We build closed deburring cells for a large car maker, which reopens our prices every year. Each cell needs a floor-mounted six-axis industrial arm with a floating deburring spindle; our own cabinet drives it.

1. Volume and price: 6,000 a year. Aim for $9,500 each, spindle included, with room for yearly reductions.
2. Payload and reach: 7 kg on the flange, spindle and holder included. Reach 717 mm from the first axis to the wrist centre.
3. Travel of the bare arm, from the first axis to the sixth: at least 300, 220, 240, 340, 220 and 640°.
4. Speed in the same order: at least 400, 340, 450, 480, 480 and 900°/s.
5. Repeatability: ±0.05 mm at the flange.
6. Spindle: 5 mm cutters, at least 300 W and 18,000 rpm. It must yield to uneven burrs. Cell air at 5 bar must clear the chips.
7. Foot: our plate has four M10 threads on a 168 mm square, and two 8 mm pins 110 mm apart, centred on one bolt line. A refitted arm must return to its taught place.
8. Tool face: ISO 9409-1-31.5-4-M5, as we also fit other tools.
9. Size: workpieces stand close on both sides, so the shoulder may be 260 mm wide at most, covers included.
10. Mass: 29 kg with the spindle.
11. Environment: coolant spray and aluminium chips. The arm must reach IP67; the spindle need only be splash proof.
12. Power: 200 V for the arm's motors and 48 V for the spindle. When power is cut, no axis may drop. Axis positions must survive a month's shutdown.

# The design

**What 7 kg asks at full stretch**

The shoulder axis stands 50 mm forward of J1. An upper arm of 330 mm, and a forearm of 335 mm set 35 mm above the elbow, give 50 + 330 + √(335² + 35²) = 717 mm. The flange is 80 mm beyond the wrist centre. The spindle hangs square to the flange axis, 101 mm in front of its face.

With all 7 kg there, the payload asks 7 × 9.81 × 0.848 m = 58 N m of the shoulder. I estimate 49 N m more for the links, so 107 N m in all. The elbow sees about 46 N m, and J4 and J5 about 13 N m each.

**A narrow shoulder puts the motors beside their axes**

A motor in line with the shoulder is the simplest drive. But a 120 mm motor where a 26.5 mm belt cover could be makes the shoulder about 327 mm wide. So the J2 motor lies across the turret, below the axis, and a toothed belt joins them. The width is 2 × (90 + 1 + 25.5) = 233 mm. J3 is built the same way in the upper arm. J1's flat motor stands beside its axis in the base.

Shoulder and elbow are forks. One cheek holds the reducer's output through a hub; the other carries a hollow stub in a ball bearing. A one-sided joint would save a cheek, but would leave the reducer's bearing to carry every sideways load and give the wires no separate way through.

**Reducers that don't let the cutter wander**

Planetary gears cost less. With 3 arcminutes of backlash, though, a cutter 848 mm from the shoulder can move 0.74 mm when the load changes sides. I take strain wave reducers with crossed roller bearings on all six axes.

- J1 carries no weight about its axis. It has 71.6 N m rated and 127 at peak, which brings an estimated 9.4 kg m² to full speed in about 0.6 s. Its bearing sees about 118 N m of tilt at rest and may carry 258. At full speed with the arm level, the outward pull adds 12 kg m × 7.85² × 0.19 m = 140 N m, which uses up the 258; a raised arm adds more. A larger bearing has to be sized.
- J2: 500 W at 3,000 rpm is 1.59 N m, and 1.59 × 28/24 × 87 × 0.75 = 121 N m, against 107. The peak is 186.
- J3: 58 N m against 46, limited by the reducer.
- J4: 19.5 N m against 13. Its bearing carries the whole forearm, about 37 N m of 124.
- J5: 19 N m against 13.
- J6: 9 N m, enough for 7 kg held 131 mm off the flange axis. Its bearing sees about 8 N m of 41.

The bolted faces carry torque by friction. At J1, 12 screws × 4.4 kN × 0.15 × 29 mm = 230 N m, against the 127 peak. J4 is the tightest, with 8 × 2.5 kN × 0.15 × 22 mm = 66 N m against 44. Pins only clock the parts.

**None of the arm's own wires cross the wrist**

A J6 motor behind the flange would push the tool out by its 68 mm length, adding 4.7 N m to J5, and its wires would have to cross J5. Instead both wrist motors lie in the forearm. One belt turns J5. The other turns a shaft on the J5 axis, and ground mitre gears take the drive round the corner to J6. The gears run in grease, kept from the belt by a lip seal.

**Wires inside, spindle leads outside**

Outside wiring is easy to replace, but it hangs among chips. The arm's harness therefore passes through the first four joints. It coils loosely round J1, J2 and J3, with 620, 560 and 525 mm between ties, and swings in a 335 mm loop behind J4. Acetal tubes and liners guide it.

The spindle's power and air must reach the flange, past J5 and J6. They run outside in a sleeve, over a bracket on the elbow and through a guide ring, where they can be changed without opening the arm.

**Links, covers and small pieces at 6,000 a year**

The six links are hollow A356 castings with walls of mostly 4.5 mm. Milling them from solid would turn most of the metal into chips, which the price can't bear. Gravity dies with heat treatment are the closer rival. I choose sand moulds and cores for their lower tooling cost, and size the sections for metal as cast. The process asks for draft, 2 mm of stock on machined faces, and openings for the cores. For base, turret and upper arm, the missed mass overturns the choice of sand.

Side covers are die cast in A380, with rim and feet milled together. The same cover serves both sides of the turret, and another both sides of the upper arm. Most brackets, plates and lids are stamped. Hubs and the driven pulleys of J1 to J5 are turned from 7075. The lip seals run on C45, hardened and ground.

J4, J5 and J6 share one type of 120 W motor. J2 and J3 share a motor plate and a 60 mm motor flange.

**Keeping coolant out**

Covers and lids squeeze 1.5 mm foam to 1 mm. Metal feet or shoulder screws set that gap, so a heavy hand can't crush the foam. Lip seals close J1, the stub sides of J2 and J3, and the side of J5 where J6's drive enters. A face seal closes J5's reducer side. J4, J6 and the hub sides of J2 and J3 rely on their sealed reducers. A membrane in the elbow lid lets the arm breathe as it warms.

**Stopping a runaway**

A J1 runaway at full speed and reach brings about 290 J. A soft steel dog under the turret meets a 20 mm pin in the base. Its 15 × 15 mm tongue yields at 15³/4 × 355 = 300 N m, so a bend of 55° absorbs it. The dog is then replaced. J2 lands on polyurethane buffers and J3 on a sleeved pin. These are sized for drive torque; a full-speed crash damages them. They must stop one too, even if they are then replaced: its energy with 7 kg has to be worked out, and buffers, pin and castings sized for it. Their longer stroke may use up the travel beyond the brief, 25° at J2 and 35° at J3, but no more.

**The spindle and other bought parts**

I buy a 350 W, 20,000 rpm spindle with a floating mount. It sits in a split aluminium clamp on a holder sawn from an extruded section, with a blow nozzle beside it. The six axis motors come with brakes and absolute encoders. Reducers, belts, bearings, seals and connectors are bought too.

**Building and servicing it**

The base gets its reducer, motor and belt, then the turret. The upper arm drops between the turret's cheeks with its reducer in place; hub and stub close the joint. Elbow and forearm are joined first and enter the upper fork from the front. The wrist follows, then harness, zero marks, covers and spindle.

The pins that clock a reducer are pressed into the casting, hub or flange before it meets that reducer, so no press force passes through the reducer's bearing. J5's output pin slides in instead. Motor plates slide 1 mm each way to tension the belts. The J2 and J3 motors come out sideways through 71 mm windows. Their brakes leave with them, as do those of J4 and J5, so arm and spindle must rest on a stand or hang in a sling before any of these motor plates is loosened. Labels over these motors, on the covers of J2, J3 and J5 and on the elbow lid, say so. J6's brake leaves too and frees an off-centre tool; its cover still needs a label.

**Check against the brief**

1. Price: not costed. It has to be, with quotes for 6,000 a year and the yearly reductions. Shared motors, covers and plates, cast links and stamped sheet serve it.
2. Payload: met by the drives at rest, 107 of 121 N m at J2, the tightest axis; the castings are to be load tested. Reach: met, 717 mm.
3. Travel: met for the bare arm, at 340, 245, 275, 380, 250 and 720°. With this spindle, the cell's program must keep J3 to J6 well inside these, because the holder can meet the forearm and the leads wind up. The supply loop limits J1 to the working sector.
4. Speed: met by gearing, at 450, 380, 520, 550, 545 and 1,000°/s. J3's motor then turns at its limit of 6,500 rpm, so speed with 7 kg at full reach is to be tested. J1 can't run so fast there until its bearing is enlarged.
5. Repeatability: to be tested.
6. Spindle: met on power and speed. Float and chip clearing are to be tested.
7. Foot: bolts and pins fit, with 11 mm holes on the 168 mm square and two 8 mm reamed holes 110 mm apart. Return to the taught place isn't shown: 0.01 mm of play at the pins can swing the wrist centre by 0.01 × 717/110 = 0.07 mm, so their fits have to be worked out.
8. Tool face: met, with four M5 threads on 31.5 mm, a 40 mm spigot and a 20 mm recess. A dowel pin fixed in the flange would stand 13 mm out, and other tools would need a hole for it. It is pressed into the spindle holder instead and slides into the flange, so that it leaves with the spindle.
9. Shoulder width: met, 233 mm. Higher up, the lead bracket on the elbow and its plug reach about 260 mm to one side. Do the workpieces leave room for that? If not, the bracket must be redrawn.
10. Mass: missed. I estimate 32.5 kg. Base, turret and upper arm, at about 7 kg each with their drives, are where to save. Sand moulds hardly fill walls under 4.5 mm at this size, so these three castings must move to gravity dies with heat treatment and be thinned, at a higher tooling cost; how much of the 3.5 kg this saves at enough stiffness has to be worked out. Can the cell carry the rest?
11. IP67 and splash protection: to be tested.
12. Voltages: met. Every axis motor has a brake; holding is to be tested. Position backup: met by sum. Six encoders at 0.13 mA use 0.6 Ah in a month, from size C cells that hold several.

The first castings of turret and upper arm should also be cut or X-rayed for small voids.

The new stops of J2 and J3, J1's larger bearing, J6's label and the lighter castings are not yet in the model that follows. All hold up its release.

design.py (build123d, millimetres) builds the pieces and their assembly, and ends with product, the parts list, where each made piece names the folder of its shop programs. Its other words: bodies: what moves as one, the first standing still; joins: how the copies of a body hold; joints: a tree, each at 0 in the pose drawn; couples: gears, screws, belts and cables; order: each copy with the way it comes from, and how far; show: about six seconds of the product at work; stands: false if it is held, hung or bolted down; mounted: what a wall, door or bench holds; yearly: how many are made in a year; spec: the ratings, loads, sizes and flows of such a product; drives: what moves each axis; tools: tool points with their payload; harnesses: wires and cables with their ends, holds and runs, cut to length. Part 1 of 5:

FILE: design.py
"""Six-axis industrial arm, 7 kg and 717 mm, with a floating deburring spindle on its flange."""
import math
from bisect import bisect
from collections import defaultdict, namedtuple
from functools import cache
from itertools import accumulate

from build123d import *


# ---------------------------------------------------------------- axes and pose
SHOULDER = (50, 330)  # J2: forward of J1, above the mounting face
UPPER_ARM = 330
ELBOW_RISE = 35  # J4 above J3
FOREARM = 335
WRIST = 80  # wrist centre to the flange face
BASE_HEADING = -90
J1_POSE, J2_POSE, DIP, J4_POSE = 52, -6, 21, -65
J5_POSE = math.degrees(math.atan(math.tan(math.radians(DIP)) / math.cos(math.radians(J4_POSE))))

BASE = Rot(0, 0, BASE_HEADING)  # each link is drawn with x forward, y across and z up
TURRET = BASE * Rot(0, 0, J1_POSE)
ARM = TURRET * Pos(SHOULDER[0], 0, SHOULDER[1]) * Rot(0, J2_POSE, 0)
ELBOW = ARM * Pos(0, 0, UPPER_ARM) * Rot(0, DIP - J2_POSE, 0)
FORE = ELBOW * Pos(FOREARM, 0, ELBOW_RISE) * Rot(180 + J4_POSE, 0, 0)
HAND = FORE * Rot(0, J5_POSE, 0)
TOOL = Location(Plane((HAND * Pos(WRIST, 0, 0)).position, x_dir=Plane(HAND).x_dir, z_dir=(0, 0, 1)))

# ---------------------------------------------------------------- patterns and holes
UP = (Align.CENTER, Align.CENTER, Align.MIN)
DOWN = (Align.CENTER, Align.CENTER, Align.MAX)
PITCH = {2: 0.4, 2.5: 0.45, 3: 0.5, 4: 0.7, 5: 0.8, 6: 1, 8: 1.25}  # metric coarse
CLEAR = {2: 2.4, 2.5: 2.9, 3: 3.4, 4: 4.5, 5: 5.5, 6: 6.6, 8: 9, 10: 11}
HEAD = {2: 3.8, 2.5: 4.5, 3: 5.5, 4: 7, 5: 8.5, 6: 10, 8: 13}  # ISO 4762
KEY = {2: 1.5, 2.5: 2, 3: 2.5, 4: 3, 5: 4, 6: 5, 8: 6}
LEAD_IN = 0.5
FIT, WIDE_FIT = 0.03, 0.07  # comes off a spigot that slides into its bore
TIGHT, SLIP = 0.01, 0.01  # a steel seat or journal grips its bearing by so much (M6, k5); a journal on which the ring may float is so much under (g5)
WARM_GRIP = 0.0006  # of its diameter: an aluminium seat, H7, is so much under its outer ring; these bearings are C3, and shut in on both sides
SHRUNK, GLUE = 0.08, 0.02  # a steel ring is so tight on a casting; a seat for retaining compound is so loose
PIN = {2.5: 6, 3: 8, 4: 10}  # ISO 2338, diameter: length. One clocks each flange that passes an axis's torque
PIN_GRIP, PIN_PLAY = 0.02, 0.02  # pins are m6, holes H7: so much under size where a pin is pressed into aluminium and is not shut in, so much over where it slides in
CENTRE = [(0, 0)]
Taps = namedtuple("Taps", "seats m depth through", defaults=[False])  # a seat's z points out of the metal
Holes = namedtuple("Holes", "seats d depth")
Reams = namedtuple("Reams", "seats d depth through", defaults=[False])
Bore = namedtuple("Bore", "seat steps")  # steps: (diameter, depth), widest first


def polar(r, angle, at=(0, 0)):
    return at[0] + r * math.cos(math.radians(angle)), at[1] + r * math.sin(math.radians(angle))


def ring(d, n, first=0, at=(0, 0)):
    return [polar(d / 2, first + 360 * k / n, at) for k in range(n)]


def grid(us, vs):
    return [(u, v) for u in us for v in vs]


def on_x(points, x, way=1):
    return [Location(Plane((x, u, v), x_dir=(0, 1, 0), z_dir=(way, 0, 0))) for u, v in points]


def on_y(points, y):
    return [Location(Plane((u, y, v), x_dir=(1, 0, 0), z_dir=(0, math.copysign(1, y), 0))) for u, v in points]


def on_z(points, z, way=1):
    return [Location(Plane((u, v, z), x_dir=(1, 0, 0), z_dir=(0, 0, way))) for u, v in points]


def on(seat, points, z=0):
    return [seat * Pos(u, v, z) for u, v in points]


def turned(*profile):
    """A solid of revolution about z through (radius, z) corners."""
    with BuildPart(mode=Mode.PRIVATE) as part:
        with BuildSketch(Plane.XZ):
            with BuildLine():
                Polyline(*profile, close=True)
            make_face()
        revolve(axis=Axis.Z)
    return part.part


def cutters(feature):
    if isinstance(feature, Taps):  # the thread at its major diameter; a blind tap drill goes three pitches deeper
        r, core, deep = feature.m / 2, (feature.m - PITCH[feature.m]) / 2, feature.depth + 3 * PITCH[feature.m]
        foot = [(0, -feature.depth)] if feature.through else [(core, -feature.depth), (core, -deep), (0, -deep - core * math.tan(math.radians(20)))]
        tool = turned((0, 0), (r, 0), (r, -feature.depth), *foot)
        return [seat * tool for seat in feature.seats]
    if isinstance(feature, Reams):  # the drill is 0.2 under size, and in a blind hole goes 0.5 deeper
        r, deep = feature.d / 2, feature.depth + 0.5
        foot = [(0, -feature.depth)] if feature.through else [(r - 0.1, -feature.depth), (r - 0.1, -deep), (0, -deep - (r - 0.1) * math.tan(math.radians(20)))]
        tool = turned((0, 0), (r, 0), (r, -feature.depth), *foot)
        return [seat * tool for seat in feature.seats]
    if isinstance(feature, Holes):
        tool = turned((0, 0), (feature.d / 2, 0), (feature.d / 2, -feature.depth), (0, -feature.depth))
        return [seat * tool for seat in feature.seats]
    profile, top = [(0, 0)], 0
    for d, depth in feature.steps:
        profile += [(d / 2 + LEAD_IN, -top), (d / 2, -top - LEAD_IN), (d / 2, -depth)]
        top = depth
    return [feature.seat * turned(*profile, (0, -top))]


def drill(*features):
    """Cuts tapped, reamed and plain holes and stepped bores out of the part that is being built."""
    add([tool for feature in features for tool in cutters(feature)], mode=Mode.SUBTRACT)


def warm_seat(d):
    return d - round(WARM_GRIP * d, 2)


def pin_hole(seat, at, d, through=0, grip=0):
    """The reamed hole for half a dowel pin, or right through so much metal."""
    return Reams(on(seat, [at]), d - grip, through or PIN[d] / 2, through > 0)


def hull(circles, grow=0):
    """The outline round circles (x, y, r) that are listed anticlockwise."""
    circles = [(x, y, r + grow) for x, y, r in circles]
    normals = [math.degrees(math.atan2(b[1] - a[1], b[0] - a[0]) - math.acos((a[2] - b[2]) / math.dist(a[:2], b[:2]))) for a, b in zip(circles, circles[1:] + circles[:1])]
    edges = []
    for k, (x, y, r) in enumerate(circles):
        start, sweep = normals[k - 1], (normals[k] - normals[k - 1]) % 360
        nx, ny, nr = circles[(k + 1) % len(circles)]
        edges += [Edge.make_three_point_arc(*(polar(r, start + sweep * t, (x, y)) for t in (0, 0.5, 1))),
                  Edge.make_line(polar(r, normals[k], (x, y)), polar(nr, normals[k], (nx, ny)))]
    return Face(Wire(edges))


def prism(outline, z0, z1, draft=0):
    """Circles' outline from z0 to z1, where it has its size; toward z0 it widens by its draft."""
    return Solid.make_loft([(Pos(0, 0, z) * hull(outline, abs(z1 - z) * draft)).outer_wire() for z in (z0, z1)], ruled=True)


def rectangle(x0, x1, y0, y1, r):
    return [(x0 + r, y0 + r, r), (x1 - r, y0 + r, r), (x1 - r, y1 - r, r), (x0 + r, y1 - r, r)]


def across(y):
    """A sketch plane square to y, with the link's x and z as its axes."""
    return Plane.XZ.offset(-y)


# ---------------------------------------------------------------- cast shapes
WALL = 4.5
STOCK = 2  # machining stock on a cast face
DRAFT = math.tan(math.radians(1.2))


def slab(circles, y0, y1, grow=0, draft=DRAFT):
    """A prism along y that has its outline at y1 and widens toward y0 by its draft."""
    return Solid.make_loft([(across(y) * hull(circles, grow + abs(y1 - y) * draft)).outer_wire() for y in (y0, y1)], ruled=True)


def about_y(at, *profile):
    """A solid of revolution about the y line through (x, z), from (radius, y) corners."""
    return on_y([at], 0)[0] * turned(*profile)


def drum(r, half, at=(0, 0)):
    """A barrel along y, of radius r at its ends, with draft from the parting at y = 0."""
    return about_y(at, (0, -half), (r, -half), (r + half * DRAFT, 0), (r, half), (0, half))


def peg(at, d, y0, y1, draft=DRAFT):
    """A boss or core along y, d across at y1 and wider toward y0."""
    return on_y([at], y1)[0] * turned((0, 0), (d / 2, 0), (d / 2 + abs(y1 - y0) * draft, -abs(y1 - y0)), (0, -abs(y1 - y0)))


def section(station, low, high, half, n):
    """A full oval at one station along a link, low to high in depth and twice half in width; n: 2 an ellipse, 6 nearly square."""
    middle, depth, edges = (low + high) / 2, (high - low) / 2, []
    for side in (half, -half):
        lean = 1.3 * DRAFT * half
        turns = [k * math.pi / 400 for k in range(401)]
        rise = [abs(math.sin(t)) ** (2 / n) if 0 < k < 400 else 0 for k, t in enumerate(turns)]
        fine = [Vector(middle + (depth - lean * r) * math.copysign(abs(math.cos(t)) ** (2 / n), math.cos(t)), side * r, station) for t, r in zip(turns, rise)]
        run = [0, *accumulate((b - a).length for a, b in zip(fine, fine[1:]))]
        spots = [(bisect(run, s := run[-1] * k / 14) - 1, s) for k in range(1, 14)]
        points = [fine[0], *(fine[i] + (fine[i + 1] - fine[i]) * ((s - run[i]) / (run[i + 1] - run[i])) for i, s in spots), fine[-1]]
        ways = [Vector(-lean, way * side, 0).normalized() * (run[-1] / 14) for way in (1, -1)]
        edges.append(Edge.make_spline(points, ways, parameters=list(range(15)), scale=False))
    return Wire(edges)


def sculpt(rows, wall=0):
    """A smooth body along z through rows (z, x back, x front, half width, fullness), or the room inside its wall."""
    return Solid.make_loft([section(z, low + wall, high - wall, half - wall, n) for z, low, high, half, n in rows])


# ---------------------------------------------------------------- reducers, motors and belts
# A reducer seats on z = 0 with its flange above and its body below; its output faces up.
Gear = namedtuple("Gear", "od flange pcd n m body depth out_z out_d out_pcd out_n out_m shaft bore in_pcd in_n in_m tail nose", defaults=[0, 0])  # a hollow input stands out by its tail below, or by its nose above
J1_GEAR = Gear(110, 9, 101, 12, 4, 90, 22, 21, 76, 58, 12, 4, 42, 29, 35.5, 6, 3, 6)  # size 25, hollow
J2_GEAR = J1_GEAR._replace(out_n=16, shaft=28, bore=10, in_pcd=19, in_n=4, tail=0)  # size 25, driven through its output
J3_GEAR = Gear(90, 7, 82, 12, 3, 74, 17, 16, 62, 46, 12, 4, 26, 8, 17, 4, 3)  # size 20
J4_GEAR = Gear(80, 6, 72, 8, 3, 62, 13, 14, 54, 44, 8, 3, 31, 19, 25, 4, 3, nose=14.5)  # size 17, hollow, driven through its output
J5_GEAR = Gear(72, 5, 65, 8, 3, 57, 9, 9.5, 50, 39, 8, 3, 22, 6, 14, 4, 2.5)  # size 17, flat
J6_GEAR = Gear(66, 15, 58, 6, 3, 48, 7, 17, 51, 46, 8, 2.5, 8, 0, 0, 0, 0)  # size 14, with an input shaft
PILOT_DEPTH = 2  # recess in each output face
PIN_SLOT = 0.4  # a reducer takes each pin in a slot that is so much longer than wide, along the radius: the pilot centres it, and the pin only clocks it


def pilot(gear):
    return max(gear.shaft + 8, 20)


def housing_pin(gear):
    """Each of a reducer's two pins lies midway between two screws."""
    return gear.pcd / 2, 0


def output_pin(gear):
    return polar(gear.out_pcd / 2, 180 / gear.out_n)


Motor = namedtuple("Motor", "flats corners length brake cap pilot pcd m shaft plate hub flange face belt teeth pitch rear_plugs", defaults=[False])
FLAT_MOTOR = Motor(80, 102, 74, 20, 13, 70, 90, 5, 12, 3, 6, 1, 10, 9, 24, 5)  # J1, 5GT belt
MAIN_MOTOR = Motor(60, 68, 108, 29, 19, 46, 57, 4, 12, 3, 6, 1, 10, 9, 24, 5, True)  # J3, 5GT belt
LONG_MOTOR = MAIN_MOTOR._replace(length=120)  # J2
SMALL_MOTOR = Motor(46, 54, 68, 18, 12, 30, 44, 3, 8, 3, 6, 0.75, 6.5, 6, 30, 3)  # J4 to J6, 3GT belts
PITCH_LINE = {3: 0.38, 5: 0.57}  # the cords lie so far outside a pulley
GROOVE_ROOT, GROOVE_SINK, GROOVE_TIP, GROOVE_FLANK = 0.29, 0.1, 0.085, 12  # GT form, in pitches: the root's radius, its centre under the rim, the tips' radius; and the flanks' slope
Belt = namedtuple("Belt", "teeth driven motor")
J1_BELT, J2_BELT, J3_BELT = Belt(65, 36, FLAT_MOTOR), Belt(77, 28, LONG_MOTOR), Belt(94, 24, MAIN_MOTOR)
J4_BELT, J5_BELT, J6_BELT = Belt(70, 40, SMALL_MOTOR), Belt(147, 27, SMALL_MOTOR), Belt(94, 20, SMALL_MOTOR)
Key = namedtuple("Key", "width length sunk")  # square parallel keys, DIN 6885 A; sunk: into the shaft
KEYS = {12: Key(4, 14, 2.5), 8: Key(2, 12, 1.2), 6: Key(2, 8, 1.2)}  # by the shaft's diameter


def pitch_radius(teeth, pitch):
    return teeth * pitch / (2 * math.pi)


def radii(belt):
    """The pitch radii of the driven pulley and of the motor's."""
    return pitch_radius(belt.driven, belt.motor.pitch), pitch_radius(belt.motor.teeth, belt.motor.pitch)


def centres(belt):
    """The distance between the axes at which the belt is taut."""
    (r1, r2), length = radii(belt), belt.teeth * belt.motor.pitch
    c = length / 2
    for _ in range(20):
        a = math.asin((r1 - r2) / c)
        c = (length - r1 * (math.pi + 2 * a) - r2 * (math.pi - 2 * a)) / (2 * math.cos(a))
    return c


def belt_reach(motor):
    """From a motor's flange to the middle of its belt."""
    return motor.plate + 0.5 + motor.hub + motor.flange + motor.face / 2


# Shoulder and elbow: the inner link ends at +-end; a hub and a hollow stub seat on the cheeks at +-seat.
Fork = namedtuple("Fork", "gear end seat spigot flange thick pcd m tube housing seal")
J2_FORK = Fork(J2_GEAR, 71.5, 90, 72, 90, 4, 81, 4, 50, 65, 62)  # bearing 6810
J3_FORK = Fork(J3_GEAR, 59, 78, 59, 73, 3.5, 66, 3, 40, 52, 50)  # bearing 6808
FORK_GAP, RING_WIDTH = 1, 7  # the gap lies between machined faces
HUB_SCREWS, STUB_SCREWS = 16, 8
GASKET = 1  # the gap under each cover and lid, which its feet or its shoulder screws keep
WINDOW = 71  # milled; it passes a main motor, and lets it slide to tension the belt
CORED_WINDOW = WINDOW - 2 * STOCK
PLATE_PCD = 79  # screws of a main motor's plate


def gear_seat(fork):
    return fork.end - 0.5 - fork.gear.out_z


def gear_pocket(seat, gear, sunk, depth):
    return Bore(seat, [(gear.od + 1, sunk), (gear.body, sunk + depth)])


def gear_taps(seat, gear, sunk, depth, through=False):
    return Taps(on(seat, ring(gear.pcd, gear.n, 180 / gear.n), -sunk), gear.m, depth, through)


def gear_pin(seat, gear, sunk):
    return pin_hole(seat * Pos(0, 0, -sunk), housing_pin(gear), gear.m)


SEAL_DEEP, BOSS_DEEP, BOSS_CONE = RING_WIDTH + 1, 2 * RING_WIDTH + 5, 1  # from the link's end: the bearing's shoulder, and the inner end of its boss, where a cast cone leads it in
SNAP_RING, SNAP_GAP, SNAP_GROOVE = (2.3, 1.5), 6, (1.3, 1.6)  # snap rings SB 52 and SB 65: width and thickness, the gap as fitted, and their groove: over the bore, and wide
SNAP_DEEP = SEAL_DEEP + RING_WIDTH + 0.1  # the ring keeps the bearing against its shoulder


def seal_bore(fork):
    return Bore(on_y(CENTRE, -fork.end)[0], [(fork.seal, SEAL_DEEP + 1)])


def bearing_seat(fork):
    """It is open toward the reducer, so that both seats are bored in line from that side."""
    return Holes([on_y(CENTRE, -fork.end)[0] * Pos(0, 0, -BOSS_DEEP) * Rot(180, 0, 0)], warm_seat(fork.housing), BOSS_DEEP - SEAL_DEEP)


def snap_groove(fork):
    return Holes([seal_bore(fork).seat * Pos(0, 0, -SNAP_DEEP)], fork.housing + SNAP_GROOVE[0], SNAP_GROOVE[1])


def cored_seat(fork):
    """The corners of the core through the bearing's boss, from outside to its inner end."""
    hole, mouth, inner = fork.seal / 2 - STOCK, fork.housing / 2 + BOSS_CONE, BOSS_DEEP - fork.end
    return [(0, -fork.end - 20), (hole, -fork.end - 20), (hole, inner - mouth + hole), (mouth, inner)]


# ---------------------------------------------------------------- side covers
# rim and crown: outlines; skirt: the upright band above the rim; screws bear at seat; panel: an outline within which it is raised.
Cover = namedtuple("Cover", "rim crown height skirt screws m seat wall panel", defaults=[2.5, ()])
PANEL_RISE = 1
SHOULDER_CURVE = [(0, 0), (0.16, 0.26), (0.35, 0.52), (0.55, 0.75), (0.77, 0.92), (1, 1)]  # from skirt to crown: share of the way in, and up
TURRET_LOBE, TURRET_SLOT, TURRET_LEAN = 60, 113, 20  # the cheek runs down and back from the shoulder
TURRET_COVER = Cover([(0, 0, TURRET_LOBE), (TURRET_SLOT, 0, TURRET_LOBE)], [(0, 0, 40), (TURRET_SLOT - 5, 0, 36)], 25.5, 6.5,
                     [polar(53.5, 125), polar(53.5, -125), (80, 53.5), (80, -53.5), *(polar(53.5, a, (TURRET_SLOT, 0)) for a in (55, -55))], 4, 6.5)
ARM_LOBE, ARM_SLOT, ARM_LEAN = 48, centres(J3_BELT), 6
ARM_COVER = Cover([(0, 0, ARM_LOBE), (ARM_SLOT, 0, ARM_LOBE)], [(8, 0, 30), (ARM_SLOT - 2, 0, 30)], 25.5, 7.5,
                  [(-42, 0), (0, 42), (0, -42), (ARM_SLOT, 42), (ARM_SLOT, -42), (ARM_SLOT + 42, 0)], 4, 6.5)
FORE_LOBE, FORE_BACK, FORE_DEEP, FORE_CORNER = 40, 252, 44, 9
FORE_OUTLINE = [(0, 0, FORE_LOBE), (FORE_CORNER - FORE_BACK, FORE_DEEP - FORE_CORNER, FORE_CORNER), (FORE_CORNER - FORE_BACK, FORE_CORNER - FORE_DEEP, FORE_CORNER)]
FORE_CROWN = [(-190, 4, 15), (-190, -4, 15)]  # either cover clears the pulleys on either side
FORE_BOTTOM_COVER = Cover(FORE_OUTLINE, [(0, 0, 21), *FORE_CROWN], 11.5, 2.5, [(35, 0), *grid([0], [-35, 35]), *grid([-130], [-37, 37]), *grid([-238], [-38.5, 38.5])], 3, 2.5, 2)
FORE_TOP_COVER = FORE_BOTTOM_COVER._replace(crown=[(0, 0, 17), *FORE_CROWN], panel=[(0, 0, 28), (-175, 0, 30)])


def cheek(at, lean, y):
    """A seat on a cheek: its x runs down the cheek, leaning back."""
    down = polar(1, 270 - lean)
    return Location(Plane((at[0], y, at[1]), x_dir=(down[0], 0, down[1]), z_dir=(0, math.copysign(1, y), 0)))


def cover_taps(cover, seat):
    return Taps(on(seat, cover.screws), cover.m, 6.5)


def fork_taps(fork, seat, n):
    return Taps(on(seat, ring(fork.pcd, n, 180 / n)), fork.m, 7.5)


def hub_pin(fork):
    return fork.pcd / 2, 0


def beyond(seat, size=600):
    """All that stands above a faced seat."""
    return seat * Pos(-size / 2, -size / 2, 0) * Solid.make_box(size, size, 30)


PLATE_SCREWS = ring(PLATE_PCD, 4, 45)
BRACKET_SCREWS = PLATE_SCREWS[1:3]
Tube = namedtuple("Tube", "d wall length draft flange pcd m")  # lines a hollow reducer for the cables
TUBE_SCREWS, TUBE_FLANGE = 3, 3
Stop = namedtuple("Stop", "pin length sleeve high")  # J1 and J3 run onto a steel pin in a polyurethane sleeve, which is as high as the pin stands out
J1_STOP, J3_STOP = Stop(20, 50, 24, 16), Stop(10, 26, 16, 8)
MARK, MARK_THICK, MARK_SCREWS = (32, 8), 0.5, [-13.5, 13.5]  # the scales by which J2 and J4 are zeroed
MARK_ANGLE, MARK_R = 15, TURRET_LOBE + 0.3  # on the shoulder: above level, and the radius there


def mark_seat(frame, y, r, turn=0):
    """Where a curved scale lies on a drafted barrel about the frame's y; the seat is on the scale's axis."""
    return frame * Pos(0, y, 0) * Rot(0, 90 - MARK_ANGLE, 0) * Pos(0, 0, r) * Rot(-math.degrees(DRAFT), 0, 0) * Rot(0, 0, turn) * Pos(0, 0, 0.03 - MARK_R)


def on_mark(seat, xs, height=0, y=0):
    """Places along a curved scale, so far above its back."""
    return [seat * Rot(0, math.degrees(x / (MARK_R + MARK_THICK / 2)), 0) * Pos(0, y, MARK_R + height) for x in xs]

# ---------------------------------------------------------------- base
FOOT, FOOT_THICK, FOOT_BOLTS = 190, 15, 168
COLUMN_R, NECK_R, BASE_TOP = 78, 65, 153.5
BOX_BACK, BOX_HALF, BOX_TOP, BOX_END = -175, 69, 116, 9
J1_OUTPUT = 147.5
J1_SEAT = J1_OUTPUT - J1_GEAR.out_z
J1_SEAL = (90, 115)
J1_BELT_Z = J1_SEAT - J1_GEAR.depth - J1_GEAR.tail - 3
POST_Z = J1_BELT_Z - belt_reach(FLAT_MOTOR) + FLAT_MOTOR.plate
POST_SPREAD = grid([-24, 24], [-45.5, 45.5])
POSTS = [(x - centres(J1_BELT), y) for x, y in POST_SPREAD]
SHELF_Z, SHELF_POSTS, EARTH_POST = 29, grid([14], [-64, 64]), (BOX_BACK + 26, 57)
FLOOR_SUNK, FLOOR_R, FLOOR_HALF, FLOOR_BACK = 6, 86, 77, BOX_BACK + 2  # the recess for the floor plate
FLOOR_BAND, FLOOR_EDGE = 12.5, 7.3  # from the recess's wall to the opening, and to the screws
FLOOR_SCREWS = [*(polar(FLOOR_R - FLOOR_EDGE, a) for a in range(-90, 91, 36)), *grid([-46, -98, -150], [FLOOR_EDGE - FLOOR_HALF, FLOOR_HALF - FLOOR_EDGE]), *grid([FLOOR_BACK + FLOOR_EDGE], [-28, 28])]
PORT, PORT_Z = (106, 78), 62  # the opening behind the connector plate
PORT_SCREWS = [*grid([-59, -20, 20, 59], [-44.5, 44.5]), *grid([-59, 59], [0])]
STOP_R, STOP_SEAT, STOP_BOSS, STOP_FLOOR = 120, 145, 36, 5  # the J1 stop's pin stands in a boss, which is ribbed to the neck and to both walls
LOCK_WASHER, RING_TONGUE = 0.5, 0.8  # each earth screw has a toothed washer on the casting; the wire's lug lies between washer and head
BASE_TOP_SEAT, BASE_FLOOR_SEAT = on_z(CENTRE, BASE_TOP)[0], on_z(CENTRE, FLOOR_SUNK, -1)[0]
PORT_SEAT = on_x([(0, PORT_Z)], BOX_BACK, -1)[0]
J1_BORE = Bore(BASE_TOP_SEAT, [(J1_SEAL[1], RING_WIDTH + 0.5), (J1_GEAR.od + 1, BASE_TOP - J1_SEAT), (J1_GEAR.body, BASE_TOP - J1_SEAT + 11)])
J1_TAPS = gear_taps(BASE_TOP_SEAT, J1_GEAR, BASE_TOP - J1_SEAT, 11, True)
J1_PIN, J1_STOP_HOLE = gear_pin(BASE_TOP_SEAT, J1_GEAR, BASE_TOP - J1_SEAT), Bore(on_z([(-STOP_R, 0)], STOP_SEAT)[0], [(J1_STOP.pin - PIN_GRIP, J1_STOP.length - J1_STOP.high)])
STOP_FACE = Holes([J1_STOP_HOLE.seat * Pos(0, 0, STOCK)], STOP_BOSS + 4, STOCK)
EARTH_TAP, EARTH_POST_TAP = Taps(on_x([(74, 9.5)], BOX_BACK, -1), 4, 7), Taps(on_z([EARTH_POST], SHELF_Z, -1), 4, 8)
FOOT_PINS = Reams(on_z(grid([FOOT_BOLTS / 2], [-55, 55]), 0, -1), 8, FOOT_THICK + 1, True)  # the cell's two pins put the robot back where it was taught
FOOT_HOLES = Holes(on_z(grid(*[[-FOOT_BOLTS / 2, FOOT_BOLTS / 2]] * 2), 0, -1), CLEAR[10], FOOT_THICK + 1)
FOOT_SPOTS = Holes(on_z(grid(*[[-FOOT_BOLTS / 2, FOOT_BOLTS / 2]] * 2), FOOT_THICK + 1), 20, 2.5)
POST_SPOTS = Holes(on_z(POSTS, POST_Z - STOCK - 1, -1), 20, STOCK + 1)
SHELF_SPOTS = Holes(on_z([(x, y - math.copysign(3.5, y)) for x, y in (*SHELF_POSTS, EARTH_POST)], SHELF_Z - STOCK - 1, -1), 20, STOCK + 1)
POST_TAPS, SHELF_TAPS = Taps(on_z(POSTS, POST_Z, -1), 4, 9), Taps(on_z(SHELF_POSTS, SHELF_Z, -1), 4, 8)
FLOOR_TAPS, PORT_TAPS = Taps(on_z(FLOOR_SCREWS, FLOOR_SUNK, -1), 3, 5), Taps(on(PORT_SEAT, PORT_SCREWS), 3, 5.5)


def floor_outline(inset=0):
    """Round the column, and straight along the box."""
    back = FLOOR_BACK + inset
    with BuildSketch(mode=Mode.PRIVATE) as outline:
        Circle(FLOOR_R - inset)
        with Locations((back / 2, 0)):
            Rectangle(-back, 2 * (FLOOR_HALF - inset))
        fillet(vertices().filter_by(lambda v: back + 1 < v.X < 0), 30 + inset)
        fillet(vertices().filter_by(lambda v: v.X < back + 1), 16 - inset)
    return outline.face()


@cache
def base_skin():
    with BuildPart() as skin:
        add(turned((0, -STOCK), (COLUMN_R, -STOCK), (COLUMN_R - 2.6, BOX_TOP + 3), (NECK_R + 0.6, BOX_TOP + 13), (NECK_R, BASE_TOP + STOCK), (0, BASE_TOP + STOCK)))
        add(prism(rectangle(BOX_BACK - STOCK, -10, 2.5 - BOX_HALF, BOX_HALF - 2.5, 4), -STOCK, BOX_TOP, DRAFT))
        add(prism(rectangle(-FOOT / 2, FOOT / 2, -FOOT / 2, FOOT / 2, 10), -STOCK, FOOT_THICK, DRAFT))
        add(prism(rectangle(BOX_BACK - STOCK - 1, -50, -BOX_HALF - 12, BOX_HALF + 12, 6), -STOCK, FOOT_THICK - 0.5, DRAFT))
        add(Pos(-STOP_R, 0) * turned((0, BOX_TOP - 1), (STOP_BOSS / 2 + 0.7, BOX_TOP - 1), (STOP_BOSS / 2, STOP_SEAT + STOCK), (0, STOP_SEAT + STOCK)))
        add(prism([(-STOP_R, 0, 6), (-62, 0, 6)], BOX_TOP - 1, STOP_SEAT - 1, DRAFT))
        add(Solid.make_loft([(Pos(-STOP_R, 0, z) * hull([(0, -y, r), (0, y, r)])).outer_wire() for z, y, r in ((BOX_TOP - 1, BOX_HALF - 9, 5.5), (STOP_SEAT - 1, 13, 4.5))], ruled=True))
    return skin.part


@cache
def base_room():
    seat_r, under = J1_GEAR.body / 2 - STOCK, J1_SEAT - 9.5
    with BuildPart() as room:
        add(turned((0, -10), (COLUMN_R - WALL, -10), (COLUMN_R - WALL - 2.5, under - 5), (COLUMN_R - WALL - 8, under), (seat_r, under), (seat_r, J1_SEAT + STOCK),
                   (J1_GEAR.od / 2 - 1.5, J1_SEAT + STOCK), (J1_GEAR.od / 2 - 1, BASE_TOP + 10), (0, BASE_TOP + 10)))
        add(prism(rectangle(BOX_BACK + BOX_END + 2, -20, WALL + 2.5 - BOX_HALF, BOX_HALF - WALL - 2.5, 5), -10, BOX_TOP - WALL, DRAFT))
        add(PORT_SEAT * prism(rectangle(-PORT[0] / 2, PORT[0] / 2, -PORT[1] / 2, PORT[1] / 2, 6), 12, -BOX_END - 4, DRAFT))
        add([prism([(x, y, 5), (x, 1.5 * y, 5)], under + 1, POST_Z - STOCK, DRAFT) for x, y in POSTS], mode=Mode.SUBTRACT)
        add([prism([(x, y, 5), (x, 1.2 * y, 5)], SHELF_Z + 14, SHELF_Z - STOCK, DRAFT) for x, y in (*SHELF_POSTS, EARTH_POST)], mode=Mode.SUBTRACT)
        add(prism(rectangle(BOX_BACK - 1, FLOOR_BACK + FLOOR_BAND, -BOX_HALF, BOX_HALF, 1), -11, FOOT_THICK), mode=Mode.SUBTRACT)
        add(J1_STOP_HOLE.seat * Pos(0, 0, J1_STOP.high - J1_STOP.length - STOP_FLOOR) * turned((0, 0), (STOP_BOSS / 2 - 3, 0), (STOP_BOSS / 2, 7), (0, 7)), mode=Mode.SUBTRACT)
    return room.part


def make_base():
    with BuildPart() as base:
        add(base_skin())
        add(base_room(), mode=Mode.SUBTRACT)
        add([beyond(BASE_TOP_SEAT), beyond(on_z(CENTRE, 0, -1)[0]), beyond(PORT_SEAT)], mode=Mode.SUBTRACT)
        extrude(floor_outline(), amount=FLOOR_SUNK, dir=(0, 0, 1), mode=Mode.SUBTRACT)
        drill(J1_BORE, STOP_FACE, FOOT_SPOTS, POST_SPOTS, SHELF_SPOTS)
        drill(J1_TAPS, J1_PIN, J1_STOP_HOLE, EARTH_TAP, EARTH_POST_TAP, FOOT_HOLES, FOOT_PINS, POST_TAPS, SHELF_TAPS, FLOOR_TAPS, PORT_TAPS)
    return base.part


# ---------------------------------------------------------------- turret
TURRET_FOOT, TURRET_SKIRT, TURRET_FLOOR = J1_OUTPUT - PILOT_DEPTH, BASE_TOP + 1.5, J1_OUTPUT + 7
TURRET_DECK, SEAL_RING_BORE = TURRET_SKIRT + 12, 84  # the deck carries the arm's tilting moment from the shell to the foot
TURRET_ROWS = [(TURRET_SKIRT - STOCK, -65, 65, 65, 2), (170, -67, 67, 67, 2), (187, -68, 69, 70, 2.2), (204, -66, 66, 71, 2.5), (221, -60, 58, 70, 2.8), (238, -52, 48, 66, 3), (255, -36, 40, 60, 3)]
CHEEK_IN, CHEEK_OUT = J2_FORK.end + FORK_GAP, J2_FORK.seat
CHEEK_RAW, CHEEK_PAD, CHEEK_BLEND = CHEEK_IN + 0.5, TURRET_LOBE - 0.5, 8  # the cheeks as cast, the radius of their machined pads, and their blend into the roof
TURRET_LOBE_AT = polar(TURRET_SLOT, 270 - TURRET_LEAN, SHOULDER)
TURRET_CHEEK = [(*SHOULDER, TURRET_LOBE), (*TURRET_LOBE_AT, TURRET_LOBE)]
J2_MOTOR_LEAN = 19
J2_MOTOR = polar(centres(J2_BELT), 270 - J2_MOTOR_LEAN, SHOULDER)
ROOF, ROOF_SLOPE, BROW, BROW_SLOPE = (-7, 244.7), 12, (49, 251.5), 46  # the two slopes that the upper arm swings down to
LID_SEAT = Pos(ROOF[0], 0, ROOF[1]) * Rot(0, -ROOF_SLOPE, 0) * Pos(7, 0, 0)  # its hatch lies over the J1 screws
HATCH, LID, LID_SCREWS = (70, 74), (80, 100), grid([-28, 28], [-44, 44])
HATCH_R = 30  # the roof passes the J1 torque round the hatch's corners
LID_PAD = rectangle(-76, 70, -54, 54, 10)
BROW_SEAT = Pos(BROW[0], 0, BROW[1]) * Rot(0, BROW_SLOPE, 0)
BUFFER = (20, 8)  # J2 runs onto a polyurethane buffer at each end of its range
BUFFER_PADS, BUFFER_SUNK = [LID_SEAT * Pos(-55, 0), BROW_SEAT * Pos(19, 0)], 3
BUFFER_SPOTS = [Holes([pad * Pos(0, 0, 1)], BUFFER[0] + 2, BUFFER_SUNK + 1) for pad in BUFFER_PADS]
BUFFER_TAPS = [Taps([pad * Pos(0, 0, -BUFFER_SUNK)], 6, 13 - BUFFER_SUNK, True) for pad in BUFFER_PADS]
DOG_THICK, DOG_BACK, DOG_SCREWS = 15, NECK_R + 3, grid([86], [-36, 36])  # the J1 stop dog is screwed under two ears, against a step
DOG_SEAT, EAR_THICK, EAR_R, EAR_REACH = STOP_SEAT + 2 + DOG_THICK, 12, 11, (100, 52)
DOG_EARS = [[(x, y, EAR_R), (40, 0.6 * y, 20)] for x, y in DOG_SCREWS]
DOG_SPOTS, DOG_HOLES = Holes(on_z(DOG_SCREWS, DOG_SEAT + EAR_THICK + STOCK), 16, STOCK), Holes(on_z(DOG_SCREWS, DOG_SEAT + EAR_THICK), CLEAR[8], EAR_THICK)
TURRET_SIDES = [cheek(SHOULDER, TURRET_LEAN, y) for y in (CHEEK_OUT, -CHEEK_OUT)]
J2_MOTOR_SEAT, TURRET_BRACKET_SEAT = [cheek(J2_MOTOR, J2_MOTOR_LEAN, y) for y in (CHEEK_OUT, -CHEEK_OUT)]
TURRET_POCKET = rectangle(-75, -47, -38, 38, 6)  # between window and hub
J1_TUBE = Tube(27, 2, 68, 1.05, 46, 38, 3)
TURRET_BOTTOM_SEAT, TURRET_FLOOR_SEAT = on_z(CENTRE, TURRET_FOOT, -1)[0], on_z(CENTRE, TURRET_FLOOR)[0]
TURRET_PILOT = Bore(TURRET_BOTTOM_SEAT, [(J1_GEAR.out_d, PILOT_DEPTH), (J1_TUBE.d + 1, 18)])
TURRET_WELL = Holes(on(TURRET_FLOOR_SEAT, CENTRE, 8), 66, 8)
J1_HOLES = Holes(on(TURRET_BOTTOM_SEAT, ring(J1_GEAR.out_pcd, J1_GEAR.out_n), -PILOT_DEPTH), CLEAR[J1_GEAR.out_m], 9)
J1_TUBE_TAPS = Taps(on(TURRET_BOTTOM_SEAT, ring(J1_TUBE.pcd, TUBE_SCREWS), -PILOT_DEPTH), J1_TUBE.m, 8, True)
J1_OUTPUT_PIN = pin_hole(TURRET_FLOOR_SEAT, output_pin(J1_GEAR), J1_GEAR.out_m, TURRET_FLOOR - J1_OUTPUT, PIN_GRIP)
LID_TAPS = Taps(on(LID_SEAT, LID_SCREWS), 3, 6, True)
J2_HUB_PIN = pin_hole(TURRET_SIDES[0], hub_pin(J2_FORK), J2_FORK.m)
J2_WINDOWS = [Holes([seat], WINDOW, CHEEK_OUT - CHEEK_IN - 5) for seat in (J2_MOTOR_SEAT, TURRET_BRACKET_SEAT)]
TURRET_MARK = mark_seat(Pos(SHOULDER[0], 0, SHOULDER[1]), CHEEK_RAW + 4, TURRET_LOBE + (CHEEK_OUT + STOCK - CHEEK_RAW - 4) * DRAFT)
TURRET_MARK_TAPS = Taps(on_mark(TURRET_MARK, MARK_SCREWS), 2, 4.5)
J2_BORES = [Bore(seat, [(J2_FORK.spigot, CHEEK_OUT - CHEEK_IN + STOCK + 0.5)]) for seat in TURRET_SIDES]
TURRET_TAPS = [[cover_taps(TURRET_COVER, side), fork_taps(J2_FORK, side, n), Taps(on(seat, screws), 3, 6.5)]
               for side, n, seat, screws in zip(TURRET_SIDES, (HUB_SCREWS, STUB_SCREWS), (J2_MOTOR_SEAT, TURRET_BRACKET_SEAT), (PLATE_SCREWS, BRACKET_SCREWS))]


def turret_swing(roof, brow, half, blend=0):
    """The room that the upper arm needs between the cheeks, with each slope sunk so much."""
    back, front = polar(roof, 270 + ROOF_SLOPE, ROOF), polar(brow, 270 - BROW_SLOPE, BROW)
    up, down = math.tan(math.radians(ROOF_SLOPE)), math.tan(math.radians(BROW_SLOPE))
    ridge = (front[1] - back[1] + up * back[0] + down * front[0]) / (up + down)
    with BuildPart(mode=Mode.PRIVATE) as swing:
        with BuildSketch(across(0)):
            Polygon((-130, back[1] - up * (130 + back[0])), (ridge, back[1] + up * (ridge - back[0])), (130, front[1] - down * (130 - front[0])), (130, 420), (-130, 420), align=None)
            fillet(vertices().sort_by_distance((ridge, back[1], 0))[0], 14 - brow)
        extrude(amount=half, both=True)
        if blend:
            fillet([e for e in swing.edges() if abs(abs(e.center().Y) - half) < 0.01 and e.center().Z < ROOF[1] + 20 and abs(e.center().X) < 129], blend)
    return swing.part


def buffer_pad(seat, top):
    return seat * turned((0, -13), (13, -12), (15, top), (0, top))


@cache
def turret_skin():
    with BuildPart() as skin:
        add(slab(TURRET_CHEEK, 0, CHEEK_OUT + STOCK).fuse(slab(TURRET_CHEEK, 0, -CHEEK_OUT - STOCK)))
        add(sculpt(TURRET_ROWS))
        add(buffer_pad(BUFFER_PADS[0], STOCK + 1))
        add(turret_swing(-STOCK, 0, CHEEK_RAW, CHEEK_BLEND), mode=Mode.SUBTRACT)
        add([peg(SHOULDER, 2 * CHEEK_PAD, side * (CHEEK_IN - STOCK), side * (CHEEK_RAW + 1), 0) for side in (1, -1)])
        add(turned((0, TURRET_FOOT - STOCK), (SEAL_RING_BORE / 2 + STOCK, TURRET_FOOT - STOCK), (SEAL_RING_BORE / 2 + STOCK, TURRET_SKIRT), (0, TURRET_SKIRT)))
        add([prism(ear, DOG_SEAT - STOCK, DOG_SEAT + EAR_THICK + STOCK) for ear in DOG_EARS])
        add([cheek(J2_MOTOR, J2_MOTOR_LEAN, y) * prism(TURRET_POCKET, STOCK + 1, -11, 2 * DRAFT) for y in (CHEEK_OUT, -CHEEK_OUT)], mode=Mode.SUBTRACT)
    return skin.part


@cache
def turret_room():
    with BuildPart() as room:
        add(sculpt(TURRET_ROWS, WALL))
        add(turned((0, TURRET_FOOT), (0, TURRET_SKIRT + WALL), (TURRET_WELL.d / 2 + 1, TURRET_SKIRT + WALL), (SEAL_RING_BORE / 2, TURRET_DECK), (56, TURRET_DECK), (80, TURRET_DECK + 24), (80, TURRET_FOOT)), mode=Mode.SUBTRACT)
        add(drum(TURRET_LOBE - WALL, CHEEK_OUT - 11, TURRET_LOBE_AT))
        add([turret_swing(WALL, WALL, 100), *(buffer_pad(pad, 0) for pad in BUFFER_PADS)], mode=Mode.SUBTRACT)
        add(LID_SEAT * prism(rectangle(-HATCH[0] / 2, HATCH[0] / 2, -HATCH[1] / 2, HATCH[1] / 2, HATCH_R), STOCK + 4, -WALL - 3))
        add([peg(J2_MOTOR, CORED_WINDOW, side * (CHEEK_IN + 1), side * (CHEEK_OUT + 20), 0) for side in (1, -1)])
    return room.part


def make_turret():
    with BuildPart() as turret:
        add(turret_skin())
        add(turret_room(), mode=Mode.SUBTRACT)
        foot = (SEAL_RING_BORE + SHRUNK) / 2
        add([*map(beyond, TURRET_SIDES), LID_SEAT * prism(LID_PAD, 0, STOCK + 2), peg(SHOULDER, 2 * CHEEK_PAD + 3, -CHEEK_IN, CHEEK_IN, 0),
             turned((0, TURRET_FOOT), (foot - LEAD_IN, TURRET_FOOT), (foot, TURRET_FOOT + LEAD_IN), (foot, TURRET_SKIRT), (COLUMN_R, TURRET_SKIRT), (COLUMN_R, 130), (0, 130)),
             prism(rectangle(DOG_BACK, EAR_REACH[0], -EAR_REACH[1], EAR_REACH[1], 1), TURRET_SKIRT, DOG_SEAT)], mode=Mode.SUBTRACT)
        drill(TURRET_WELL, *J2_BORES, *J2_WINDOWS, *BUFFER_SPOTS, DOG_SPOTS)
        drill(TURRET_PILOT)
        drill(J1_HOLES, DOG_HOLES, J1_OUTPUT_PIN, J1_TUBE_TAPS, LID_TAPS, J2_HUB_PIN, TURRET_MARK_TAPS, *BUFFER_TAPS, *TURRET_TAPS[0], *TURRET_TAPS[1])
    return turret.part


# ---------------------------------------------------------------- upper arm
BARREL_R = 59.5
TRUNK_ROWS = [(8, -57, 57, 58, 4), (38, -61, 51, 63, 4.2), (68, -65, 40, 68, 4.5), (98, -68, 33, 69, 4.6), (128, -70, 32, 71, 4.6), (158, -71, 33, 73, 4.6), (188, -68, 36, 73, 4.6), (218, -64, 39, 73, 4.6), (248, -61, 42, 73, 4.6)]
ARM_CHEEK_IN, ARM_CHEEK_OUT, ELBOW_BOSS = 67, 86, 90
J3_AT = (0, UPPER_ARM)
J3_MOTOR = polar(ARM_SLOT, 270 - ARM_LEAN, J3_AT)
ARM_CHEEK = [(*J3_AT, ARM_LOBE), (*J3_MOTOR, ARM_LOBE)]
CROTCH, CROTCH_R = 203, 42
CROTCH_CORNERS = [(side * (ARM_CHEEK_IN - CROTCH_R), z) for side, z in ((1, CROTCH + CROTCH_R), (1, 400), (-1, 400), (-1, CROTCH + CROTCH_R))]
FRONT_SCOOP, BACK_SCOOP = ((13, CROTCH), 12, 85), ((-25, CROTCH - 7), 28, 80)  # a point on each scoop's floor, its slope and its radius
BACK_SCOOP_HALF = ARM_CHEEK_IN - 8
ARM_SIDES = [cheek(J3_AT, ARM_LEAN, y) for y in (ARM_CHEEK_OUT, -ARM_CHEEK_OUT)]
J3_MOTOR_SEAT, ARM_BRACKET_SEAT = [cheek(J3_MOTOR, ARM_LEAN, y) for y in (ARM_CHEEK_OUT, -ARM_CHEEK_OUT)]
ARM_POCKET = rectangle(45, ARM_SLOT - 43, -41, 41, 7)  # under each cover
BARREL_SEAT = on_y(CENTRE, J2_FORK.end)[0]
J2_SUNK = J2_FORK.end - gear_seat(J2_FORK)
J2_POCKET, J2_TAPS, J2_SEAL_BORE = gear_pocket(BARREL_SEAT, J2_GEAR, J2_SUNK, 11), gear_taps(BARREL_SEAT, J2_GEAR, J2_SUNK, 11, True), seal_bore(J2_FORK)
J3_SUNK_HUB = ARM_CHEEK_OUT - J3_FORK.seat
J3_BORES = [Bore(seat, [(J3_FORK.flange + 1, J3_SUNK_HUB), (J3_FORK.spigot, ARM_CHEEK_OUT - J3_FORK.end + STOCK)]) for seat in ARM_SIDES]

ARM_TAPS = [[cover_taps(ARM_COVER, side), fork_taps(J3_FORK, side * Pos(0, 0, -J3_SUNK_HUB), n), Taps(on(seat, screws), 3, 6.5)]
            for side, n, seat, screws in zip(ARM_SIDES, (HUB_SCREWS, STUB_SCREWS), (J3_MOTOR_SEAT, ARM_BRACKET_SEAT), (PLATE_SCREWS, BRACKET_SCREWS))]
WAIST_SEAT = on_y([(22, 102)], -56)[0]  # a sunk plug closes the hole by which the casting is leak tested
WAIST_SPOT, WAIST_TAP = Holes(on(WAIST_SEAT, CENTRE, 18), 8, 18), Taps([WAIST_SEAT], 4, 16, True)
WAIST_BOSS = WAIST_SPOT.d / 2 + WALL  # the radius of the plug's boss inside
POCKET_FLOOR = ARM_CHEEK_IN + 5 - ARM_CHEEK_OUT
CHEEK_PLUG_TAP = Taps(on(ARM_SIDES[0], [(54, -34)], POCKET_FLOOR), 6, 5, True)  # a flush plug closes the hole by which the cover's room is leak tested
J2_PIN, J3_HUB_PIN = gear_pin(BARREL_SEAT, J2_GEAR, J2_SUNK), pin_hole(ARM_SIDES[0] * Pos(0, 0, -J3_SUNK_HUB), hub_pin(J3_FORK), J3_FORK.m)
J3_WINDOWS = [Holes([seat], WINDOW, ARM_CHEEK_OUT - 38) for seat in (J3_MOTOR_SEAT, ARM_BRACKET_SEAT)]
J3_STOP_R, J3_STOP_ANGLE = 60, 283  # the J3 stop stands in from the drive cheek
J3_STOP_AT = polar(J3_STOP_R, J3_STOP_ANGLE, J3_AT)
J3_STOP_HOLE = Reams(on_y([J3_STOP_AT], ARM_CHEEK_OUT), J3_STOP.pin - PIN_GRIP, ARM_CHEEK_OUT - ARM_CHEEK_IN, True)
ARM_MARK = mark_seat(Location(), J2_FORK.end - 4.5, BARREL_R + (STOCK + 4.5) * DRAFT, 180)  # it meets the turret's when the arm stands upright
ARM_MARK_TAPS = Taps(on_mark(ARM_MARK, MARK_SCREWS), 2, 4.4, True)


def arm_gap(sunk=0):
    """The fork's gap and the two scoops that clear the forearm, reaching sunk deeper."""
    gap = Solid.extrude(Plane.YZ.offset(-120) * hull([(y, z, CROTCH_R) for y, z in CROTCH_CORNERS], sunk), (240, 0, 0))
    (x, z), slope, r = FRONT_SCOOP
    front = Pos(x, 0, z) * Rot(0, -slope, 0) * Pos(r, 0, -113) * Solid.make_cylinder(r + sunk, 145)
    (x, z), slope, r = BACK_SCOOP
    back = Pos(x, 0, z) * Rot(0, -slope, 0) * Pos(-70, 0, r) * Rot(0, 90, 0) * Solid.make_cylinder(r + sunk, 90)
    half = BACK_SCOOP_HALF + sunk
    return [gap, front, back & Solid.make_box(300, 2 * half, 300, Plane((-150, -half, 100)))]


@cache
def arm_skin():
    proud = J3_FORK.end + FORK_GAP - STOCK - ARM_CHEEK_IN
    with BuildPart() as skin:
        add(sculpt(TRUNK_ROWS))
        add([slab(ARM_CHEEK, side * 35, side * (ARM_CHEEK_OUT + STOCK)) for side in (1, -1)])
        for cut in arm_gap():
            add(cut, mode=Mode.SUBTRACT)
        add(drum(BARREL_R, J2_FORK.end + STOCK))
        add([on_y([J3_AT], side * ARM_CHEEK_IN)[0] * turned((0, 1), (ELBOW_BOSS / 2 + 1.5, 1), (ELBOW_BOSS / 2, proud), (0, proud)) for side in (1, -1)])
        add([side * prism(ARM_POCKET, STOCK + 1, POCKET_FLOOR, 2 * DRAFT) for side in ARM_SIDES], mode=Mode.SUBTRACT)
        add(slab([(*J3_STOP_AT, J3_STOP.pin), (*polar(J3_STOP_R - 12, J3_STOP_ANGLE, J3_AT), J3_STOP.pin)], ARM_CHEEK_IN + 1, ARM_CHEEK_OUT + STOCK))
    return skin.part


@cache
def arm_room():
    inside, end, seat = BARREL_R - WALL + 0.5, J2_FORK.end, gear_seat(J2_FORK)
    boss, boss_end = J2_FORK.housing / 2 + 6, BOSS_DEEP - end
    with BuildPart() as room:
        add(sculpt(TRUNK_ROWS[:-1], WALL))
        for cut in arm_gap(WALL):
            add(cut, mode=Mode.SUBTRACT)
        add([peg((0, 0), 2 * BARREL_R + 2, y, math.copysign(end + 5, y), 0) for y in (seat - 11, boss_end + 1)], mode=Mode.SUBTRACT)
        add(WAIST_SEAT * turned((0, -7), (WAIST_BOSS, -7), (WAIST_BOSS + 1, 20), (0, 20)) & sculpt(TRUNK_ROWS), mode=Mode.SUBTRACT)
        add(about_y((0, 0), *cored_seat(J2_FORK), (boss, boss_end), (boss + 1, 6 - end), (inside - 1, 6 - end), (inside, 0), (inside, seat - 10),
                    (J2_GEAR.body / 2 - STOCK, seat - 10), (J2_GEAR.body / 2 - STOCK, seat + STOCK), (J2_GEAR.od / 2 - 1.5, seat + STOCK), (J2_GEAR.od / 2 - 1.5, end + 20), (0, end + 20)))
        add([peg(J3_MOTOR, CORED_WINDOW, side * 38, side * (ARM_CHEEK_OUT + 20), 0) for side in (1, -1)])
    return room.part


def make_upper_arm():
    with BuildPart() as arm:
        add(arm_skin())
        add(arm_room(), mode=Mode.SUBTRACT)
        add([*map(beyond, ARM_SIDES), *(peg((0, 0), 2 * BARREL_R + 4, side * J2_FORK.end, side * (J2_FORK.end + 5), 0) for side in (1, -1))], mode=Mode.SUBTRACT)
        add(peg(J3_AT, ELBOW_BOSS + 6, -J3_FORK.end - FORK_GAP, J3_FORK.end + FORK_GAP, 0), mode=Mode.SUBTRACT)
        drill(J2_POCKET, J2_SEAL_BORE, bearing_seat(J2_FORK), snap_groove(J2_FORK), *J3_BORES, *J3_WINDOWS, WAIST_SPOT)
        drill(J2_TAPS, J2_PIN, J3_HUB_PIN, J3_STOP_HOLE, WAIST_TAP, CHEEK_PLUG_TAP, ARM_MARK_TAPS, *ARM_TAPS[0], *ARM_TAPS[1])
    return arm.part


# ---------------------------------------------------------------- elbow housing
ELBOW_BACK, ELBOW_FRONT, ELBOW_R = -52, 81, 49.5
# x, then half width, height and radius of the top corners, the shoulders and the chin
ELBOW_ROWS = [(ELBOW_BACK - STOCK, (30, 69, 11), (21, 34, 33), (16, -26, 27)), (14, (32, 70, 11), (23, 35, 33), (16, -26, 27)), (ELBOW_FRONT + STOCK, (30, 70, 11), (13, 35, 36), (12, -24, 26))]
ELBOW_CROWN = 1.4  # the draft of the top and bottom faces
ELBOW_FLANGE, ELBOW_FLANGE_THICK = 10, 9  # round the rear opening
J4_SEAT = FOREARM - FORE_BACK  # the J4 reducer lies on the forearm's back and faces backward: its output is screwed to the elbow's wall from behind
J4_OUTPUT = J4_SEAT - J4_GEAR.out_z
J4_WALL, J4_PULLEY_SEAT = 62, J4_OUTPUT - J4_GEAR.nose
J4_WALL_LOW = ELBOW_RISE - 30  # from this height up the J4 wall runs from side to side
J4_BELT_X = J4_PULLEY_SEAT - 2
J4_MOTOR_Z = ELBOW_RISE - centres(J4_BELT)
J4_PAD_X, J4_PAD_Y = J4_BELT_X - belt_reach(SMALL_MOTOR) + SMALL_MOTOR.plate, -27.5  # the J4 motor's plate lies on a pad of the wall away from the J3 reducer, which takes its heat
J4_PAD_SCREWS, J4_PAD_THICK = grid([-3, 16], [-J4_PAD_Y]), 11  # in the plate's frame
J4_PLATE_SEAT = Location(Plane((J4_PAD_X - SMALL_MOTOR.plate, 0, J4_MOTOR_Z), x_dir=(0, 0, 1), z_dir=(1, 0, 0)))
J4_BRACKET_Y, J4_BRACKET_SCREWS = -28.5, (ELBOW_RISE - 5, ELBOW_RISE + 5)  # the cable bracket's foot, on the J4 wall
CUP_PCD = 59  # the cup that guards the wires stands on the same wall
CUP_SEAT, CUP_LEGS = on_x([(0, ELBOW_RISE)], J4_WALL, -1)[0], [polar(CUP_PCD / 2, a) for a in (225, 315)]
ELBOW_SIDE_SEAT, ELBOW_FRONT_SEAT, ELBOW_BACK_SEAT = on_y(CENTRE, J3_FORK.end)[0], on_x([(0, ELBOW_RISE)], ELBOW_FRONT)[0], on_x(CENTRE, ELBOW_BACK, -1)[0]
J3_SUNK = J3_FORK.end - gear_seat(J3_FORK)
J3_POCKET, J3_TAPS, J3_SEAL_BORE = gear_pocket(ELBOW_SIDE_SEAT, J3_GEAR, J3_SUNK, 9), gear_taps(ELBOW_SIDE_SEAT, J3_GEAR, J3_SUNK, 9, True), seal_bore(J3_FORK)
J3_PIN = gear_pin(ELBOW_SIDE_SEAT, J3_GEAR, J3_SUNK)
J3_FINS, FIN_HALF, FIN_TOP = (6, 65), 5, ARM_CHEEK_IN - 2.5  # they meet the J3 stop half a degree past each end of the range
J3_BOSS_FACE = Holes(on(ELBOW_SIDE_SEAT, CENTRE, FIN_TOP - J3_FORK.end), 2 * ELBOW_R + 2, FIN_TOP - J3_FORK.end)
J4_POCKET = Bore(ELBOW_FRONT_SEAT, [(J4_GEAR.od + 2, ELBOW_FRONT - J4_OUTPUT - PILOT_DEPTH), (J4_GEAR.out_d, ELBOW_FRONT - J4_OUTPUT), (J4_GEAR.shaft + 2, ELBOW_FRONT - J4_WALL + STOCK + 1)])
J4_WALL_SEAT = CUP_SEAT * Rot(0, 0, 180 / J4_GEAR.out_n)
J4_HOLES = Holes(on(J4_WALL_SEAT, ring(J4_GEAR.out_pcd, J4_GEAR.out_n)), CLEAR[J4_GEAR.out_m], J4_OUTPUT - J4_WALL)
J4_OUTPUT_PIN = pin_hole(J4_WALL_SEAT, output_pin(J4_GEAR), J4_GEAR.out_m, J4_OUTPUT - J4_WALL, PIN_GRIP)
J4_HEAD_SEAT, CUP_TAPS = Holes(on(J4_WALL_SEAT, CENTRE, STOCK + 1), CUP_PCD + 7, STOCK + 1), Taps(on(CUP_SEAT, CUP_LEGS), 3, 5.5)
J4_PAD_PLACES = [(J4_PAD_Y, J4_MOTOR_Z + x) for x, _ in J4_PAD_SCREWS]
J4_FLATS = [(J4_PAD_X, [(y + 3.5, z) for y, z in J4_PAD_PLACES]), (J4_WALL, grid([J4_BRACKET_Y - 0.5], [ELBOW_RISE - 7, ELBOW_RISE + 7]))]  # each is faced by a cutter of 20 between two places
J4_PAD_TAPS, J4_BRACKET_TAPS = Taps(on_x(J4_PAD_PLACES, J4_PAD_X, -1), 4, J4_PAD_THICK, True), Taps(on_x(grid([J4_BRACKET_Y], J4_BRACKET_SCREWS), J4_WALL, -1), 3, 5)
J4_MARK_Y, J4_INDEX, INDEX_DEEP = 7, (ELBOW_RISE - FORE_DEEP - 2, ELBOW_RISE - FORE_DEEP - 12), 0.3  # a line cut in the front face: the forearm's scale is read against it
ELBOW_LID_SCREWS = [*grid([-33.5, 33.5], [73]), *grid([-48.5, 48.5], [34]), *grid([-31, 31], [-41])]
ELBOW_LID_TAPS = Taps(on_x(ELBOW_LID_SCREWS, ELBOW_BACK, -1), 3, 6)
DRESS_PAD, DRESS_POSTS = 81, grid([22, 52], [0])  # the equipment mounting face
DRESS_SPOTS, DRESS_TAPS = Holes(on_z(DRESS_POSTS, DRESS_PAD + 3), 16, 3), Taps(on_z(DRESS_POSTS, DRESS_PAD), 4, 8)


def elbow_outline(row):
    _, top, shoulder, chin = row
    half = [chin, shoulder, top]
    return [(0, chin[1] - ELBOW_CROWN / 2, chin[2]), *half, (0, top[1] + ELBOW_CROWN, top[2]), *[(-y, z, r) for y, z, r in half[::-1]]]


def elbow_body(wall):
    return Solid.make_loft([(Plane.YZ.offset(row[0]) * hull(elbow_outline(row), -wall)).outer_wire() for row in ELBOW_ROWS])


@cache
def elbow_skin():
    with BuildPart() as skin:
        add(elbow_body(0))
        add(drum(ELBOW_R, J3_FORK.end + STOCK))
        add([slab([(*polar(r, angle), FIN_HALF) for r in (ELBOW_R - 3, J3_STOP_R + 1)], 30, FIN_TOP) for angle in J3_FINS])
    return skin.part
